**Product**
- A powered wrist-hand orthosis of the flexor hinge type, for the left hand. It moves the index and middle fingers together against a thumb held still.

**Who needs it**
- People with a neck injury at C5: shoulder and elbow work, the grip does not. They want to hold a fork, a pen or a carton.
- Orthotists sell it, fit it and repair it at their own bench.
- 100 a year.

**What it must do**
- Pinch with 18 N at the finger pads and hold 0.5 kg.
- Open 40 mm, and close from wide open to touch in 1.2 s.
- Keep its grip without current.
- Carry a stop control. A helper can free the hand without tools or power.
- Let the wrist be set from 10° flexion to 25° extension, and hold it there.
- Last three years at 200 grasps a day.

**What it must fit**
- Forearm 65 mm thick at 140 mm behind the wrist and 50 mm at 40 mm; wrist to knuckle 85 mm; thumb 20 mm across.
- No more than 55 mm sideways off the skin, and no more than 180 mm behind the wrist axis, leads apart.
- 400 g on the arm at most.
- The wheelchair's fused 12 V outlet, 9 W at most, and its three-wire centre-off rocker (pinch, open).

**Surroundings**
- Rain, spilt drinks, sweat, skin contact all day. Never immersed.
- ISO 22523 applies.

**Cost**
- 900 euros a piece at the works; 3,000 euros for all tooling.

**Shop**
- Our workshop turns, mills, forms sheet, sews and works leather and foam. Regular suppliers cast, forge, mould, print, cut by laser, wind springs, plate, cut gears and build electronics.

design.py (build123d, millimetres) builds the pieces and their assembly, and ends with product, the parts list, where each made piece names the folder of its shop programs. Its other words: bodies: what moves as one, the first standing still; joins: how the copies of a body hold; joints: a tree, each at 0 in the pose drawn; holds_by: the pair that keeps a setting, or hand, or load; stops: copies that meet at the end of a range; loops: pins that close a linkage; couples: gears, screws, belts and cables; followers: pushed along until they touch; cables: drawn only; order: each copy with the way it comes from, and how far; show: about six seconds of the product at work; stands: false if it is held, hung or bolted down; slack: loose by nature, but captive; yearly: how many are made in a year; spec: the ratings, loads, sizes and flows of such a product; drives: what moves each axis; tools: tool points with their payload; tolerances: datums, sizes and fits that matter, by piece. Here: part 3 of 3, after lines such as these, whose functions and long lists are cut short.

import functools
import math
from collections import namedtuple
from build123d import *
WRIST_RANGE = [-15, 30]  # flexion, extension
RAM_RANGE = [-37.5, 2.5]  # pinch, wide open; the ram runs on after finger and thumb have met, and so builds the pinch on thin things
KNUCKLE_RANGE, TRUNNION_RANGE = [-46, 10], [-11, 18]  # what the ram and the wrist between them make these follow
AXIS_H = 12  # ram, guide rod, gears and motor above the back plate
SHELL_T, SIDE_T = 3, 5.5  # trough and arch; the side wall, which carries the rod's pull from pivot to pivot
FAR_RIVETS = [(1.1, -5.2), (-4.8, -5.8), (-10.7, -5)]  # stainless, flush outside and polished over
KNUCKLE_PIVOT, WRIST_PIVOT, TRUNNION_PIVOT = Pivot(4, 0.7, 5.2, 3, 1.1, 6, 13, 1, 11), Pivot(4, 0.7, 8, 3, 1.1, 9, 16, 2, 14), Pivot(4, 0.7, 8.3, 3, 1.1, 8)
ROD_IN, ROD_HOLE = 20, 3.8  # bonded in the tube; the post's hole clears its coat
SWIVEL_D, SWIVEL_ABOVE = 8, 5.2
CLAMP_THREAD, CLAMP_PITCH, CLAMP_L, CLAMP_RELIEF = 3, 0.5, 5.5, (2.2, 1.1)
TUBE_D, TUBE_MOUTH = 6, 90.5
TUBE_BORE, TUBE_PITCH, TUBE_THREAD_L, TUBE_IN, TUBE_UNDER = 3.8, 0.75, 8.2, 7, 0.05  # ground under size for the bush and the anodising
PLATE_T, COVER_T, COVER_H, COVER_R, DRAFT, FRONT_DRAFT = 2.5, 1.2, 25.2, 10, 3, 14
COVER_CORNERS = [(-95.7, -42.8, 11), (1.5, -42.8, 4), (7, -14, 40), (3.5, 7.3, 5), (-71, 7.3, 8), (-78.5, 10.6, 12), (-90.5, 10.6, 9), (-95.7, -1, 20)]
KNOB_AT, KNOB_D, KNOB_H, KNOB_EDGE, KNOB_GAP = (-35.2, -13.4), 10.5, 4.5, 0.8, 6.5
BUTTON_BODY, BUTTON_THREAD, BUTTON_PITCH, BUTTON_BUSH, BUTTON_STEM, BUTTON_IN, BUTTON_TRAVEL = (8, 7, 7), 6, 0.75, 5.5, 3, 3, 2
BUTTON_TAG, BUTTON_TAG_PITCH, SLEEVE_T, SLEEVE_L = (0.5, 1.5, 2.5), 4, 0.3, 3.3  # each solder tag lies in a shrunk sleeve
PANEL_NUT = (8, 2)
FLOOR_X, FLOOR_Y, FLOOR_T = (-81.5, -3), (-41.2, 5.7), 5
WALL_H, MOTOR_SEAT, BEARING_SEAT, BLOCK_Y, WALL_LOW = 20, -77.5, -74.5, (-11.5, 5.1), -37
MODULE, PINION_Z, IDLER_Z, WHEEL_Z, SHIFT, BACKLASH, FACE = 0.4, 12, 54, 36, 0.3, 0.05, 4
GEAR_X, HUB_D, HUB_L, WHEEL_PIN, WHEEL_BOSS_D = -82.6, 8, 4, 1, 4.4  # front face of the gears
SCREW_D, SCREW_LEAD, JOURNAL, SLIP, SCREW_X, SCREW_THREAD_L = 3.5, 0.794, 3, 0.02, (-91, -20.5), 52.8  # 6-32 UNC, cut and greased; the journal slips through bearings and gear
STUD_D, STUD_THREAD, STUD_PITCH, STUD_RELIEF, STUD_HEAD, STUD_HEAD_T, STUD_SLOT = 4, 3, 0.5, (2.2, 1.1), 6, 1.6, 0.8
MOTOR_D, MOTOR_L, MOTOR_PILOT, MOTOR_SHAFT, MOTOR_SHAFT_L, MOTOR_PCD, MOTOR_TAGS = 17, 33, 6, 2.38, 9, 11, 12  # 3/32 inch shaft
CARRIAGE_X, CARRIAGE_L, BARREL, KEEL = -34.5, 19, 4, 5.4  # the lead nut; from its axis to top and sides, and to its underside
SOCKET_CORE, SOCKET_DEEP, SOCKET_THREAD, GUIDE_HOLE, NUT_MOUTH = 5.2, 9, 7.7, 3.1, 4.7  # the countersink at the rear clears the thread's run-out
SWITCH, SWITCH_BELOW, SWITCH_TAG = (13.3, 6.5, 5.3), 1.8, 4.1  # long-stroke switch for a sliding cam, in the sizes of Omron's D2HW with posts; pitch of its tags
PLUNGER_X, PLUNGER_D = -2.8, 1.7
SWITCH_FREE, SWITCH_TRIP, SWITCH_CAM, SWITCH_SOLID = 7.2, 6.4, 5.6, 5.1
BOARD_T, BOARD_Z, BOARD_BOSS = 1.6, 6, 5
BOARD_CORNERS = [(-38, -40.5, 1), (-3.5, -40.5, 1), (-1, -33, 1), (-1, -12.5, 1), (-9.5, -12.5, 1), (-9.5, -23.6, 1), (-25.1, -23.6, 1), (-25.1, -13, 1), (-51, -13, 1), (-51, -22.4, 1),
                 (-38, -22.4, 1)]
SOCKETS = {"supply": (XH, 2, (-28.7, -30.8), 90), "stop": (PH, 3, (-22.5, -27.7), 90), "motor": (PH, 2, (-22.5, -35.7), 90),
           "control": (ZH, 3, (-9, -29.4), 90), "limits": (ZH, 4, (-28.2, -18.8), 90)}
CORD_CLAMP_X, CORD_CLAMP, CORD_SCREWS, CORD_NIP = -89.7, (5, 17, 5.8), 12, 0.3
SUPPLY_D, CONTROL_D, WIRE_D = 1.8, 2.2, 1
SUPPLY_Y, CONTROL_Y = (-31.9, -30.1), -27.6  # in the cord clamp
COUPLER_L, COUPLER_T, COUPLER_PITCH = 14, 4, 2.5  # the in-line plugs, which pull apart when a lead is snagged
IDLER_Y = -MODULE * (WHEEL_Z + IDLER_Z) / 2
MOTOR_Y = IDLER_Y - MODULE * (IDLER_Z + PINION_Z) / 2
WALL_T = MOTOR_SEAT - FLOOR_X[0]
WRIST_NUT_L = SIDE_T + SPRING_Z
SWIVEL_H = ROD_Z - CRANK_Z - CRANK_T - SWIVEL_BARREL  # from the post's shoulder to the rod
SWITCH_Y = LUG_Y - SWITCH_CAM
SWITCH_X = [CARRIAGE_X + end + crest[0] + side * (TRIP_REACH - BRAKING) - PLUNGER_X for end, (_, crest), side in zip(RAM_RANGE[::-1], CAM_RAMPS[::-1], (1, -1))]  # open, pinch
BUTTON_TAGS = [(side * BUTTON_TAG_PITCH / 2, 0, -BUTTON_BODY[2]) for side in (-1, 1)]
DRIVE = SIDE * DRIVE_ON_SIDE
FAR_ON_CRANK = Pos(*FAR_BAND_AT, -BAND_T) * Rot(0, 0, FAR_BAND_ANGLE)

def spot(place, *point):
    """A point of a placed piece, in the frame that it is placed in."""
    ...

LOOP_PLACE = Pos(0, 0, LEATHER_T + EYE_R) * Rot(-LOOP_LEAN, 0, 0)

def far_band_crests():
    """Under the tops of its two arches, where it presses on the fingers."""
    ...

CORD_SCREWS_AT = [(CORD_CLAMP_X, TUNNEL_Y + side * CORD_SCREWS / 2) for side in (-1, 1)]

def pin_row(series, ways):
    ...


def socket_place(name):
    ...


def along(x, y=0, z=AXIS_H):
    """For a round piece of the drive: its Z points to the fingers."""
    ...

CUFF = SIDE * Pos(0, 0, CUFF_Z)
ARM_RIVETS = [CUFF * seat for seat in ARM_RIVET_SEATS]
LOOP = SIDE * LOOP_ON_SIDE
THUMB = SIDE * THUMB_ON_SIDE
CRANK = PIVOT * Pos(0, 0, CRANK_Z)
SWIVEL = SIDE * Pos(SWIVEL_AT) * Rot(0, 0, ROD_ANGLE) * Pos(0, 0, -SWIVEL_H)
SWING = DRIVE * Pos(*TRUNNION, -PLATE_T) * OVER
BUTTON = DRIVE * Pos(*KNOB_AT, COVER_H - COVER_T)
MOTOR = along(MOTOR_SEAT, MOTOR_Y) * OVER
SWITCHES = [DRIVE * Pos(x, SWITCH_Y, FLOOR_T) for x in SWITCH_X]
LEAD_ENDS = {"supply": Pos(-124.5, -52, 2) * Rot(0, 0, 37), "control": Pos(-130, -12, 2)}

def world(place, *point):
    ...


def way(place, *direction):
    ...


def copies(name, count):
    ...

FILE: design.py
def made(name, material, finish, **more):
    return {name: {"folder": name.lower().replace(" ", "_"), "material": material, "finish": finish, **more}}


def unit(name, material, finish, grams, **more):
    return {"bought": name, "material": material, "finish": finish, "grams": grams, **more}


def thread(male, d, pitch, start, end):
    return {"male": male, "d": d, "pitch": pitch, "from": list(start), "to": list(end)}


def screw_thread(pivot):
    return [thread(True, pivot.thread, pivot.pitch, (0, 0, -pivot.relief_w), (0, 0, -pivot.length))]


def nut_thread(pivot, length):
    return [thread(False, pivot.thread, pivot.pitch, (0, 0, 0), (0, 0, -length))]


def put(names, direction=None, travel=15, **more):
    return {"put": [names] if isinstance(names, str) else names, **({"from": direction, "travel": travel} if direction else {}), **more}


def cable(d, finish, stations):
    """A cable in the drive, through stations (point, direction)."""
    return {"d": d, "finish": finish, "through": [["drive", world(DRIVE, *point), way(DRIVE, *direction)] for point, direction in stations]}


def hoop(start, end, top, radius):
    """Stations that rise from start, run across at top and come down on end."""
    a, b = Vector(*start[:2], top), Vector(*end[:2], top)
    run, up = (b - a).normalized(), Vector(0, 0, 1)
    radius = min(radius, (b - a).length / 2)
    stations = [(Vector(start), up), (a - up * radius, up), (a + run * radius, run), (b - run * radius, run), (b - up * radius, -up), (Vector(end), -up)]
    return [s for k, s in enumerate(stations) if not k or (s[0] - stations[k - 1][0]).length > 0.3]


def contact(name, k):
    series, ways, _, _ = SOCKETS[name]
    return tuple(spot(socket_place(name), *pin_row(series, ways)[k], BOARD_Z + BOARD_T + series.mated))


def lead_end(name, aside=0):
    place = LEAD_ENDS[name]
    return tuple(spot(place, 0, aside)), tuple(spot(place, 1, 0) - place.position)


def inlet(y, d, outside, end, top):
    """A lead from outside: through the notch, the clamp and the tunnel, under the motor and over to its plug."""
    low, radius, riser = d / 2, 3 * d + 0.1, BOARD_CORNERS[0][0] - 2.8
    floor = [((x, y, low), (1, 0, 0)) for x in (COVER_CORNERS[0][0] - 0.5, CORD_CLAMP_X, FLOOR_X[0], riser - radius)]
    return outside + floor + hoop((riser, y, low + radius), end, top, radius)


def service_loop(k):
    """A lead of the stop button, long enough for the cover to be lifted and the plug pulled."""
    x, y, lane, high, back = KNOB_AT[0] + BUTTON_TAGS[k][0], KNOB_AT[1], -17.1 - 1.1 * k, COVER_H - COVER_T - 1.5, -50
    start, low, pin = BUTTON_TAG_Z + BUTTON_TAG[2] - SLEEVE_L, 10, contact("stop", 2 - 2 * k)
    radius = (high - low) / 2
    return [((x, y, BUTTON_TAG_Z), (0, 0, -1)), ((x, y, start), (0, 0, -1)), ((x - 2.6, y - 2.6, low), (-1, -1, 0)), ((x - 7 - 3.5 * k, lane, low), (-1, 0, 0)),
            ((back, lane, low), (-1, 0, 0)), ((back - radius, lane, low + radius), (0, 0, 1)), ((back, lane, high), (1, 0, 0)), ((-34 - k, lane - 0.6, high), (1, 0, 0)),
            ((-27 - k, -21.2 - 1.8 * k, high - 0.3), (1, -1 - 0.3 * k, -0.15)), (pin, (0, 0, -1))]


OUT, IN = [0, -1, 0], [0, 1, 0]
AHEAD, BACK = way(DRIVE, 1, 0, 0), way(DRIVE, -1, 0, 0)
MOTOR_NAME = "coreless DC motor 17 x 33, 12 V 6 W, 8400 rpm at 7 mNm and 0.7 A"
BEARING_NAME = "flanged ball bearing MF83ZZ 3 x 8 x 3"
SWITCH_NAME = "sealed long-stroke microswitch 13.3 x 6.5 x 5.3, pin plunger for a sliding cam, two posts, solder tags, 2 A 12 V"
BUTTON_NAME = "latching push switch, stop button, M6x0.75 bush with flat, knurled stem, 3 A 24 V"
MOTOR_TAG_X = MOTOR_SEAT + MOTOR_L + 2
SWITCH_TAGS = [(x + side * SWITCH_TAG, SWITCH_Y - SWITCH_BELOW - 2.1, FLOOR_T + SWITCH[2] / 2 + 0.6) for x in SWITCH_X[::-1] for side in (-1, 1)]
BUTTON_TAG_Z = COVER_H - COVER_T - BUTTON_BODY[2] - BUTTON_TAG[2]
FINGER_PADS = [CRANK * FAR_ON_CRANK * Pos(crest) for crest in far_band_crests()]
FLUSH_RIVETS = copies("Flush rivet", len(FAR_RIVETS))
LEADS = ("Supply", "Stop", "Motor", "Control", "Limit")
LOCKED = {"Wrist nut-1": ["Wrist screw-1"], "Knuckle nut-1": ["Knuckle screw-1"], "Motor-1": copies("Motor screw", 2),
          "Back plate-1": copies("Cord clamp screw", 2), "Stop button-1": ["Button nut-1"], "Lead nut-1": ["Ram tube-1"],
          "Drive frame-1": ["Idler stud-1", "Trunnion screw-1", *copies("Mounting screw", 2), *copies("Board screw", 2), *copies("Cover screw", 3)]}

product = {
    "name": "Powered wrist-hand orthosis",
    "yearly": 100,
    "stands": False,
    "pieces": {
        **made("Cuff", "aluminium 7075-T6", "#e4e3e6 polished aluminium"),

        **made("Trunnion bush", "phosphor bronze", "bronze"),
        **made("Trunnion screw", "stainless steel 303", "stainless steel", threads=screw_thread(TRUNNION_PIVOT)),
        **made("Pivot washer", "acetal (POM)", "white plastic"),
        **made("Stop pin", "stainless steel 304", "stainless steel", set=True),
        **made("Rear pad", "foam", "white foam"),
        **made("Front pad", "foam", "white foam"),
        **made("Spine pad", "foam", "white foam"),
        **made("Palm pad", "foam", "white foam"),
        **made("Rivet pad", "foam", "white foam"),
        **made("Hook tongue", "fabric", "#d8cfc4 fabric"),  # nylon hook tape
        **made("Hook patch", "fabric", "#eee8e5 fabric"),  # nylon hook tape
        **made("Loop patch", "fabric", "#eee8e5 fabric"),  # nylon loop tape
        **made("Forearm strap", "fabric", "#b9a595 fabric"),  # nylon loop webbing
        **made("Back plate", "aluminium 5052-H32", "#efece8 aluminium", threads=[thread(False, 2, 0.4, (*p, 0), (*p, PLATE_T)) for p in CORD_SCREWS_AT]),
        **made("Cord clamp", "PA12", "white plastic"),
        **made("Drive frame", "aluminium 6061-T6", "aluminium", threads=[thread(False, STUD_THREAD, STUD_PITCH, (FLOOR_X[0], IDLER_Y, AXIS_H), (MOTOR_SEAT, IDLER_Y, AXIS_H))]),
        **made("End buffer", "rubber NBR", "black rubber"),
        **made("Nose buffer", "rubber NBR", "black rubber"),
        **made("Ram wiper", "rubber NBR", "black rubber"),
        **made("Slot filler", "PA12", "#e2e2e8 plastic"),
        **made("Lead screw", "stainless steel 303", "stainless steel",
               threads=[thread(True, SCREW_D, SCREW_LEAD, (0, 0, SCREW_X[1] - SCREW_X[0]), (0, 0, SCREW_X[1] - SCREW_X[0] - SCREW_THREAD_L))]),
        **made("Lead nut", "phosphor bronze", "bronze", threads=[thread(False, SCREW_D, SCREW_LEAD, (0, 0, 0), (CARRIAGE_L - SOCKET_DEEP, 0, 0)),
                                                                 thread(False, TUBE_D, TUBE_PITCH, (CARRIAGE_L, 0, 0), (CARRIAGE_L - SOCKET_THREAD, 0, 0))]),
        **made("Ram tube", "aluminium 6061-T6", "#3b3034 anodised aluminium", threads=[thread(True, TUBE_D, TUBE_PITCH, (0, 0, 0), (0, 0, TUBE_THREAD_L))]),
        **made("Screw gear", "brass C360", "brass"),
        **made("Idler gear", "acetal (POM)", "white plastic"),
        **made("Idler stud", "stainless steel 303", "stainless steel", threads=[thread(True, STUD_THREAD, STUD_PITCH, (0, 0, -STUD_RELIEF[1]), (0, 0, -WALL_T))]),
        **made("Motor pinion", "brass C360", "brass"),
        **made("Driver board", "FR4", "green"),
        **made("Cover", "PP", "#e2e2e8 plastic"),
        **made("Knob", "acetal (POM)", "#f4f3f0 plastic"),
        **made("Palm shell", "PA12", "#ece3e1 plastic"),
        **made("Wrist nut", "stainless steel 303", "stainless steel", threads=nut_thread(WRIST_PIVOT, WRIST_NUT_L)),
        **made("Knuckle nut", "stainless steel 303", "stainless steel", threads=nut_thread(KNUCKLE_PIVOT, SIDE_T)),
        **made("Friction washer", "phenolic laminate", "#6b4a32 plastic"),  # woven, resin-bonded brake lining
        **made("Keyed washer", "stainless steel 304", "stainless steel"),
        **made("Wrist screw", "stainless steel 303", "stainless steel", threads=screw_thread(WRIST_PIVOT)),
        **made("Knuckle screw", "stainless steel 303", "#ebeaea polished stainless steel", threads=screw_thread(KNUCKLE_PIVOT)),
        **made("Thumb band", "stainless spring steel 301", "polished stainless steel"),
        **made("Strap tab", "leather", "#e9e2df leather"),
        **made("Strap loop", "stainless steel 304", "stainless steel"),
        **made("Hand strap", "leather", "#eee8e5 leather"),
        **made("Thrust washer", "acetal (POM)", "white plastic"),
        **made("Finger crank", "aluminium 5052-H32", "#f1f0f0 polished aluminium"),
        **made("Knuckle bush", "phosphor bronze", "bronze"),
        **made("Far finger band", "stainless spring steel 301", "polished stainless steel"),
        **made("Swivel barrel", "phosphor bronze", "nickel", set=True),
        **made("Swivel post", "stainless steel 303", "stainless steel",
               threads=[thread(False, CLAMP_THREAD, CLAMP_PITCH, (0, 0, SWIVEL_H + SWIVEL_ABOVE), (0, 0, SWIVEL_H + ROD_HOLE / 2))]),
        **made("Rod clamp screw", "brass C360", "nickel", threads=[thread(True, CLAMP_THREAD, CLAMP_PITCH, (0, 0, -CLAMP_RELIEF[1]), (0, 0, -CLAMP_L))]),
        **made("Rod", "stainless steel 304", "#f2f2f4 paint"),  # steel under a white coat
        "Rivet cap": unit("cap of a two-part tubular rivet, 9.5 mm dome, nickel-plated brass", "brass", "#dcdbde polished nickel", 0.4),
        "Rivet post": unit("post of a two-part tubular rivet, 2.8 x 6, for a grip of 4, nickel-plated brass", "brass", "nickel", 0.3, set=True),
        "Strap rivet": unit("semi-tubular countersunk rivet DIN 6792 3 x 6, aluminium", "aluminium", "aluminium", 0.12, set=True),
        "Strap washer": {"bought": "ISO7089 M3", "finish": "stainless steel"},
        "Thumb band rivet": {"bought": "RIVET 2x3", "finish": "stainless steel"},
        "Flush rivet": unit("countersunk solid rivet DIN 661 2 x 8, stainless A2, cut to 7", "stainless steel 304", "#f1f0f0 polished stainless steel", 0.19, set=True),
        "Cord clamp screw": {"bought": "ISO4762 M2x8"},
        "Mounting screw": {"bought": "ISO10642 M3x8", "finish": "stainless steel"},
        "Motor screw": {"bought": "ISO4762 M2x6"},
        "Board screw": {"bought": "ISO4762 M2x6"},
        "Cover screw": {"bought": "ISO7045 M2x5", "finish": "stainless steel"},
        "Swivel clip": {"bought": "DIN6799 3.2"},
        "Swivel washer": unit("shim ring 4 x 8 x 0.5, steel, DIN 988", "steel", "steel", 0.15),
        "Guide rod": unit("linear shaft 3 h6 x 75, hardened and ground, stainless", "stainless steel 420", "stainless steel", 4.1),
        "Gear pin": unit("slotted spring pin ISO 8752 1 x 8, heavy duty, 0.7 kN", "spring steel", "oiled spring steel", 0.03, flexible=True),
        "Disc spring": unit("stainless disc spring 18 x 9.2 x 1, 1150 N at 0.3 of travel", "stainless spring steel 301", "#ebeaea stainless steel", 1.48),
        "Nose bush": unit("wrapped composite bush 6 x 8 x 6", "mild steel strip with sintered bronze and PTFE lining", "tin-plated steel", 1),
        "Bearing outer ring": unit(BEARING_NAME, "bearing steel", "steel", 0.5),
        "Bearing inner ring": unit(BEARING_NAME, "bearing steel", "steel", 0.2),
        "Motor": unit(MOTOR_NAME, "steel", "zinc steel", 34, threads=[thread(False, 2, 0.4, (side * MOTOR_PCD / 2, 0, 0), (side * MOTOR_PCD / 2, 0, -3)) for side in (-1, 1)]),
        "Motor shaft": unit(MOTOR_NAME, "steel", "steel", 0.3),
        "Limit switch": unit(SWITCH_NAME, "pbt", "black plastic", 0.6),
        "Limit switch terminals": unit(SWITCH_NAME, "brass", "silver-plated", 0.07),
        "Limit switch plunger": unit(SWITCH_NAME, "acetal (POM)", "white plastic", 0.02),
        "Stop button": unit(BUTTON_NAME, "brass", "nickel", 3, threads=[thread(True, BUTTON_THREAD, BUTTON_PITCH, (0, 0, 0), (0, 0, BUTTON_BUSH))]),
        "Stop button stem": unit(BUTTON_NAME, "brass", "nickel", 0.6),
        "Tag sleeve": unit("heat-shrink sleeve 2.4 to 1.2, glue-lined polyolefin", "polyolefin", "black plastic", 0.01, flexible=True),
        "Button nut": unit("thin panel nut M6x0.75, hexagon 8, 2 thick, brass", "brass", "nickel", 0.45, threads=[thread(False, BUTTON_THREAD, BUTTON_PITCH, (0, 0, 0), (0, 0, PANEL_NUT[1]))]),
        "Supply socket": unit("board header JST B2B-XH-A, 2 way, 3 A", "PA6", "white plastic", 0.2),
        "Supply plug": unit("plug JST XHP-2, 2 way, 3 A, for insulation to 1.9", "PA6", "white plastic", 0.15),
        "Stop socket": unit("board header JST B3B-PH-K, 3 way, 2 A", "PA6", "white plastic", 0.15),
        "Stop plug": unit("plug JST PHR-3, 3 way, 2 A", "PA6", "white plastic", 0.1),
        "Motor socket": unit("board header JST B2B-PH-K, 2 way, 2 A", "PA6", "white plastic", 0.1),
        "Motor plug": unit("plug JST PHR-2, 2 way, 2 A", "PA6", "white plastic", 0.1),
        "Supply coupler": unit("keyed in-line plug without latch, 2 way, 2.5 pitch, 3 A", "PA6", "white plastic", 0.4),
        "Control coupler": unit("sealed push-pull in-line plug, keyed, moulded on its lead, 3 way, 2 A, IP67", "PVC", "white plastic", 1.2),
        "Control socket": unit("board header JST B3B-ZR, 3 way, 1 A", "PA6", "white plastic", 0.1),
        "Control plug": unit("plug JST ZHR-3, 3 way, 1 A", "PA6", "white plastic", 0.1),
        "Limit socket": unit("board header JST B4B-ZR, 4 way, 1 A", "PA6", "white plastic", 0.1),
        "Limit plug": unit("plug JST ZHR-4, 4 way, 1 A", "PA6", "white plastic", 0.1),
    },
    "bodies": {
        "forearm": ["Cuff-1"],
        "drive": ["Drive frame-1", "Back plate-1", *copies("Mounting screw", 2), "Trunnion screw-1", *copies("Pivot washer", 2), "Cord clamp-1", *copies("Cord clamp screw", 2),
                  *copies("Bearing outer ring", 2), "Nose bush-1", "Guide rod-1", "End buffer-1", "Nose buffer-1", "Idler stud-1", "Motor-1", *copies("Motor screw", 2),
                  *copies("Limit switch", 2), *copies("Limit switch terminals", 2), "Driver board-1", *copies("Board screw", 2),
                  *[f"{lead} {half}-1" for lead in LEADS for half in ("socket", "plug")], "Supply coupler-1", "Control coupler-1",
                  "Cover-1", *copies("Cover screw", 3), "Stop button-1", *copies("Tag sleeve", 2), "Button nut-1", "Slot filler-1", "Ram wiper-1"],
        "hand": ["Palm shell-1", "Palm pad-1", "Wrist nut-1", "Knuckle nut-1", "Friction washer-1", "Pivot washer-3", "Keyed washer-1", "Disc spring-1", "Wrist screw-1", "Thumb band-1",
                 *copies("Thumb band rivet", 2), "Strap tab-1", "Hand strap-1", "Hook patch-1", "Loop patch-1", *copies("Rivet cap", 2), *copies("Rivet post", 2),
                 *copies("Thrust washer", 2), "Knuckle screw-1"],
        "loop": ["Strap loop-1"],
        "fingers": ["Finger crank-1", "Knuckle bush-1", "Far finger band-1", *FLUSH_RIVETS, "Rivet pad-1", "Swivel barrel-1"],
        "ram": ["Lead nut-1", "Ram tube-1", "Rod-1", "Swivel post-1", "Swivel washer-1", "Swivel clip-1", "Rod clamp screw-1"],
        "screw": ["Lead screw-1", "Screw gear-1", "Gear pin-1", *copies("Bearing inner ring", 2)],
        "idler": ["Idler gear-1"],
        "rotor": ["Motor shaft-1", "Motor pinion-1"],
        "open limit plunger": ["Limit switch plunger-1"],
        "pinch limit plunger": ["Limit switch plunger-2"],
        "button": ["Stop button stem-1", "Knob-1"],
    },
    "joins": [
        *[[pad, "Cuff-1", "glue"] for pad in ("Rear pad-1", "Front pad-1", "Spine pad-1")],
        *[[patch, "Hand strap-1", "sew"] for patch in ("Hook patch-1", "Loop patch-1")],
        ["Palm pad-1", "Palm shell-1", "glue"],
        ["Rivet pad-1", "Far finger band-1", "glue"],
        ["Friction washer-1", "Palm shell-1", "glue"],
        *[[nut, "Palm shell-1", "glue"] for nut in ("Wrist nut-1", "Knuckle nut-1")],
        *[[buffer, "Drive frame-1", "glue"] for buffer in ("End buffer-1", "Nose buffer-1")],
        *[[cap, post, "crimp"] for cap, post in zip(copies("Rivet cap", 2), copies("Rivet post", 2))],  # the post spreads inside its cap
        *[[rivet, washer, "stake"] for rivet, washer in zip(copies("Strap rivet", 2), copies("Strap washer", 2))],
        *[[rivet, "Far finger band-1", "stake"] for rivet in FLUSH_RIVETS],
        *[[switch, "Drive frame-1", "glue"] for switch in copies("Limit switch", 2)],  # epoxy on the posts, which take the cam's push
        ["Stop pin-1", "Cuff-1", "stake"],
        ["Swivel barrel-1", "Finger crank-1", "stake"],
        ["Trunnion bush-1", "Cuff-1", "press"],
        *[[name, "Drive frame-1", "press"] for name in ("Nose bush-1", "Guide rod-1", *copies("Bearing outer ring", 2))],
        ["Guide rod-1", "Drive frame-1", "glue"],  # its front end
        *[[ring, "Lead screw-1", "glue"] for ring in copies("Bearing inner ring", 2)],  # retaining compound
        *[[screw, tapped, "glue"] for tapped, screws in LOCKED.items() for screw in screws],  # thread lock, of a grade that hand tools undo
        ["Gear pin-1", "Screw gear-1", "press"],
        ["Gear pin-1", "Lead screw-1", "press"],
        ["Motor pinion-1", "Motor shaft-1", "glue"],  # slipped onto the flat, with retaining compound
        ["Rod-1", "Ram tube-1", "glue"],  # epoxy
        ["Knuckle bush-1", "Finger crank-1", "press"],
        ["Knob-1", "Stop button stem-1", "press"],
        *[[sleeve, "Stop button-1", "glue"] for sleeve in copies("Tag sleeve", 2)],  # by their lining
        ["Slot filler-1", "Drive frame-1", "glue"],  # bedded in silicone; ram, cover and back plate shut it in
        *[[f"{lead} socket-1", "Driver board-1", "solder"] for lead in LEADS],
        # The plugs latch by friction and pull out by hand
        *[[f"{lead} plug-1", f"{lead} socket-1", "press"] for lead in LEADS],
    ],
    "joints": [
        {"name": "trunnion", "type": "hinge", "on": "forearm", "moves": "drive", "at": world(SWING), "axis": OUT, "range": TRUNNION_RANGE},
        {"name": "ram", "type": "slide", "on": "drive", "moves": "ram", "at": world(along(CARRIAGE_X)), "axis": AHEAD, "range": RAM_RANGE},
        # While the wrist is set, the screw holds the ram; the drive swings and the fingers follow the rod. The rod's first seat suits a straight or extended wrist; the second, one flexed by 5 degrees or more.
        {"name": "wrist", "type": "hinge", "on": "forearm", "moves": "hand", "at": world(CUFF), "axis": OUT, "range": WRIST_RANGE, "holds_by": ["Friction washer-1", "Cuff-1"]},
        {"name": "knuckle", "type": "hinge", "on": "hand", "moves": "fingers", "at": world(CRANK), "axis": OUT, "range": KNUCKLE_RANGE},
        {"name": "strap loop", "type": "hinge", "on": "hand", "moves": "loop", "at": world(LOOP * LOOP_PLACE), "axis": way(LOOP, 1, 0, 0), "slack": True},
        {"name": "screw", "type": "hinge", "on": "drive", "moves": "screw", "at": world(along(FLOOR_X[0])), "axis": AHEAD},
        {"name": "idler", "type": "hinge", "on": "drive", "moves": "idler", "at": world(along(GEAR_X, IDLER_Y)), "axis": AHEAD},
        {"name": "rotor", "type": "hinge", "on": "drive", "moves": "rotor", "at": world(MOTOR), "axis": AHEAD},
        *[{"name": name, "type": "slide", "on": "drive", "moves": f"{name} plunger", "at": world(place, PLUNGER_X, SWITCH_SOLID, SWITCH[2] / 2), "axis": way(place, 0, -1, 0),
           "range": [0, round(SWITCH_FREE - SWITCH_SOLID, 2)]}
          for name, place in zip(("open limit", "pinch limit"), SWITCHES)],
        {"name": "stop button", "type": "slide", "on": "drive", "moves": "button", "at": world(BUTTON), "axis": IN, "range": [0, BUTTON_TRAVEL]},
    ],
    "stops": [{"joint": "wrist", "at": end, "between": ["Palm shell-1", "Stop pin-1"]} for end in WRIST_RANGE],
    "loops": [{"between": ["ram", "fingers"], "at": world(SWIVEL), "axis": OUT}],
    "couples": [
        {"follows": "screw", "drive": "ram", "ratio": -360 / SCREW_LEAD, "between": ["Lead screw-1", "Lead nut-1"]},
        {"follows": "idler", "drive": "screw", "ratio": -WHEEL_Z / IDLER_Z, "between": ["Idler gear-1", "Screw gear-1"]},
        {"follows": "rotor", "drive": "idler", "ratio": -IDLER_Z / PINION_Z, "between": ["Motor pinion-1", "Idler gear-1"]},
    ],
    "followers": [{"joint": name, "between": [plunger, "Lead nut-1"], "toward": -1} for name, plunger in zip(("open limit", "pinch limit"), copies("Limit switch plunger", 2))],
    # 7 mNm x 3 x 0.85 on a lead of 0.794, greased in bronze at 32%: 45 N, and 37 mm/s or more on the way to the grip. The current limit stops at 0.70 A, at the same 45 N. The screw locks itself.
    # Less 6 to 13% of drag in the ram's guides and wiper, the rated force pinches with 26 N closed and 21 N wide open at the finger pads (18 N wide open at full extension of the wrist).
    # The trimmer turns the pinch down to about 11 N, or 15 N where the fingers arrive at full speed.
    "drives": [{"joint": "ram", "by": ["Motor-1", "Motor shaft-1"], "rated": 45, "peak": 45, "speed": 37}],
    "tools": [{"on": "Far finger band-1", "at": world(FINGER_PADS[0]), "payload_kg": 0.5}],
    # Rail: 12 V, 1 A at most, from a fused outlet of the wheelchair's battery by the twin lead to J1; then fuse F1 (2 A), the reverse diode D1, the suppressor D2 and the stop button (J2).
    # Motor: bridge U1 (DRV8871, 3.6 A), limited to 0.34 to 0.70 A by the pinch trimmer RV1 and a resistor, picked by measurement on each board, that sets the top; the choke L1 (470 uH) keeps the coreless motor's current up while U1 chops; two wires from J3. At rest both of its inputs are high, which brakes.
    # Control: 12 V through the resettable fuse F2 (40 mA) to the wearer's centre-off rocker by the three-core lead at J4; "pinch" and "open" come back on it.
    # Each of these inputs draws 10 mA, and takes no leak of 6k or more for a command. The board is varnished.
    # Limit switches: each one's closed contact carries its direction's signal to a timer; four wires from J5.
    # Timers: Q1 and Q2 each pull one input of U1 low for 2 to 3 s at most, so a stall ends by itself while the rocker is held, and the screw keeps the grip.
    # Stop button: in the supply ahead of U1, so it cuts the drive; two wires from J2. Battery and rocker are off the arm, beyond the two in-line plugs.
    # With the drive stopped or the supply lost, two turns of the rod's clamp screw by hand let the rod slide, and the fingers open.
    "cables": [
        *[cable(SUPPLY_D, "white plastic", inlet(y, SUPPLY_D, [lead_end("supply", (k - 0.5) * COUPLER_PITCH), ((-108 - k, y - 7, 2), (4, 3, 0))], contact("supply", k), 22.9))
          for k, y in enumerate(SUPPLY_Y)],
        cable(CONTROL_D, "white plastic", inlet(CONTROL_Y, CONTROL_D, [lead_end("control"), ((-114, -15.5, 1.6), (2, -1, 0)), ((-106.5, -22, 1.3), (1, -1.2, 0))], contact("control", 1), 22)),
        cable(WIRE_D, "red plastic", [((MOTOR_TAG_X, MOTOR_Y - MOTOR_TAGS / 2, AXIS_H), (1, 0, 0)), ((-34, -37, 15), (1, 0, 1)), ((-26.1, -36.7, 19.2), (1, 0, 0)), (contact("motor", 0), (0, 0, -1))]),
        cable(WIRE_D, "black plastic", [((MOTOR_TAG_X, MOTOR_Y + MOTOR_TAGS / 2, AXIS_H), (1, 0, 0)), ((-35.5, -29, 14.5), (0.5, -1, 0.6)), ((-32, -34.6, 18.2), (1, -0.5, 0.4)),
                                        ((-26.1, -34.9, 19.2), (1, 0, 0)), (contact("motor", 1), (0, 0, -1))]),
        *[cable(WIRE_D, "red plastic", service_loop(k)) for k in range(2)],
        *[cable(WIRE_D, "yellow plastic", hoop(tag, contact("limits", k), (20.6, 19.5, 17, 18.2)[k], 3.6)) for k, tag in enumerate(SWITCH_TAGS)],
    ],
    "order": [
        put("Cuff-1"),
        put("Stop pin-1", IN),
        put("Trunnion bush-1", IN),
        put("Hook tongue-1", way(ARM_RIVETS[1], 1, 0, 0), 50),
        put("Strap washer-2", way(ARM_RIVETS[1], 0, 0, -1)),
        put("Strap rivet-2", way(ARM_RIVETS[1], 0, 0, 1)),
        put("Forearm strap-1", in_place="wound"),  # the wearer's helper wraps it round the arm and onto the hook tongue
        put("Strap washer-1", way(ARM_RIVETS[0], 0, 0, -1)),
        put("Strap rivet-1", way(ARM_RIVETS[0], 0, 0, 1)),
        {"group": "hand", "steps": [
            put("Palm shell-1"),
            put(["Wrist nut-1", "Knuckle nut-1"], IN, 8),
            put("Thumb band-1", way(THUMB, 1, 0, 0), 35),
            put(copies("Thumb band rivet", 2), IN),
            {"group": "straps", "steps": [put("Strap loop-1"), put("Strap tab-1", in_place="threaded")]},
            put("@straps", OUT),
            put("Rivet post-1", IN),
            put("Rivet cap-1", OUT),
            {"group": "hand strap", "steps": [put("Hand strap-1"), put("Loop patch-1", way(LOOP, 1, 0, 0), 30), put("Hook patch-1", way(LOOP, 1, 0, 0), 30)]},
            put("@hand strap", in_place="threaded"),
            put("Rivet post-2", OUT),
            put("Rivet cap-2", IN),
            put("Thrust washer-1", OUT),
            {"group": "fingers", "steps": [
                put("Finger crank-1"),
                put("Knuckle bush-1", IN),
                put("Far finger band-1", way(CRANK * FAR_ON_CRANK, 1, 0, 0), 25),
                put(FLUSH_RIVETS, OUT),
                put("Rivet pad-1", path=[[0, 2, 0], [25 * v for v in way(CRANK * FAR_ON_CRANK, 1, 0, 0)]]),
                put("Swivel barrel-1", OUT),
                put("Swivel post-1", OUT, 20),
                put("Swivel washer-1", IN),
                put("Swivel clip-1", way(SWIVEL, -1, 0, 0), 8),
            ]},
            put("@fingers", OUT, 50),
            put("Thrust washer-2", OUT),
            put("Knuckle screw-1", OUT),
            put("Friction washer-1", OUT),
        ]},
        put("@hand", IN, 60),
        put("Pivot washer-3", OUT),
        put("Keyed washer-1", OUT),
        put("Disc spring-1", OUT),
        put("Wrist screw-1", OUT),
        {"group": "drive", "steps": [
            put("Drive frame-1"),
            put("Nose bush-1", AHEAD),
            put(["End buffer-1", "Nose buffer-1"], OUT),
            *[put([f"Limit switch{part}-{k}" for part in ("", " plunger", " terminals")], OUT, 25) for k in (1, 2)],  # with their leads soldered on
            put("Lead nut-1", OUT, 20),
            # The screw enters thread first through the empty seat, and is run ahead while the front bearing goes in behind it.
            put("Lead screw-1", BACK, 75),
            put(["Bearing outer ring-2", "Bearing inner ring-2"], path=[[5 * v for v in AHEAD], [0, -20, 0]], aside={"Lead screw-1": [24 * v for v in AHEAD], "Lead nut-1": [0.5 * v for v in AHEAD]}),
            put(["Bearing outer ring-1", "Bearing inner ring-1"], BACK),
            put("Guide rod-1", AHEAD, 80),
            put("Screw gear-1", BACK),
            put("Gear pin-1", OUT),
            {"group": "motor", "steps": [put(["Motor-1", "Motor shaft-1"]), put("Motor pinion-1", BACK)]},
            put("@motor", path=[[9.3 * v for v in AHEAD], [0, -25, 0]]),
            put(copies("Motor screw", 2), BACK),
            put("Idler gear-1", BACK),
            put("Idler stud-1", BACK),
            {"group": "filler", "steps": [put("Slot filler-1"), put("Ram wiper-1", BACK)]},
            put("@filler", AHEAD),
            put("Ram tube-1", AHEAD, 40),
            put("Rod-1", AHEAD, 25),
            # The two outside leads come with their plugs on: they are passed up through the window and laid in the open groove, before board and back plate close these.
            {"group": "board", "steps": [put("Driver board-1"), put([f"{lead} socket-1" for lead in LEADS], OUT)]},
            put("@board", OUT, 20),
            put(copies("Board screw", 2), OUT, 20),
            put([f"{lead} plug-1" for lead in LEADS if lead != "Stop"], OUT),
            put(["Supply coupler-1", "Control coupler-1"], OUT),
            put("Back plate-1", IN),
            put(copies("Mounting screw", 2), IN),
            put("Cord clamp-1", OUT, 25),
            put(copies("Cord clamp screw", 2), OUT, 25),
        ]},
        put("Pivot washer-1", OUT),
        put("@drive", path=[[45 * v for v in way(SWIVEL, -1, 0, 0)], [0, -30, 0]]),
        put("Pivot washer-2", IN),
        put("Trunnion screw-1", IN),
        put("Rod clamp screw-1", OUT),
        {"group": "cover", "steps": [put("Cover-1"), put(["Stop button-1", "Stop button stem-1"], IN, 30), put(copies("Tag sleeve", 2), IN),
                                     put("Button nut-1", OUT), put("Knob-1", OUT)]},
        put("Stop plug-1", OUT),
        put("@cover", OUT, 30),
        put(copies("Cover screw", 2), way(DRIVE, 0, -1, 0)),
        put("Cover screw-3", way(DRIVE, 0, 1, 0)),
        put(["Rear pad-1", "Front pad-1", "Spine pad-1"], IN, 20),
        put("Palm pad-1", IN, 10),
    ],
    "show": [{"move": {"ram": ram, "wrist": wrist}, "seconds": seconds} for ram, wrist, seconds in (
        (RAM_RANGE[1], 0, 0.3), (RAM_RANGE[0], 0, 1.2), (RAM_RANGE[0], 0, 0.4), (0, 0, 1.1), (0, 25, 0.9), (-26, 25, 0.8), (-26, -10, 1), (0, 0, 0.8))],
    "tolerances": {"together": [["Lead screw", "Screw gear"]]},  # the pin's hole is drilled through both with the end play taken up
    "spec": {
        "volts": 12,
        "watts": 9,
        "grams": 320,
        "work": [{"drive": "ram", "by": "motor", "out": "knuckle", "travel": 44, "newtons": 1400, "rated": 45}],  # for a pinch of 18 N at the finger pads
        # The hardest pinch, at the band's shorter lever, shared by the two fingers
        "loads": [{"on": "Far finger band-1", "newtons": 25, "way": way(CRANK * FAR_ON_CRANK, 0, 1, 0), "at": world(pad)} for pad in FINGER_PADS],
    },
}
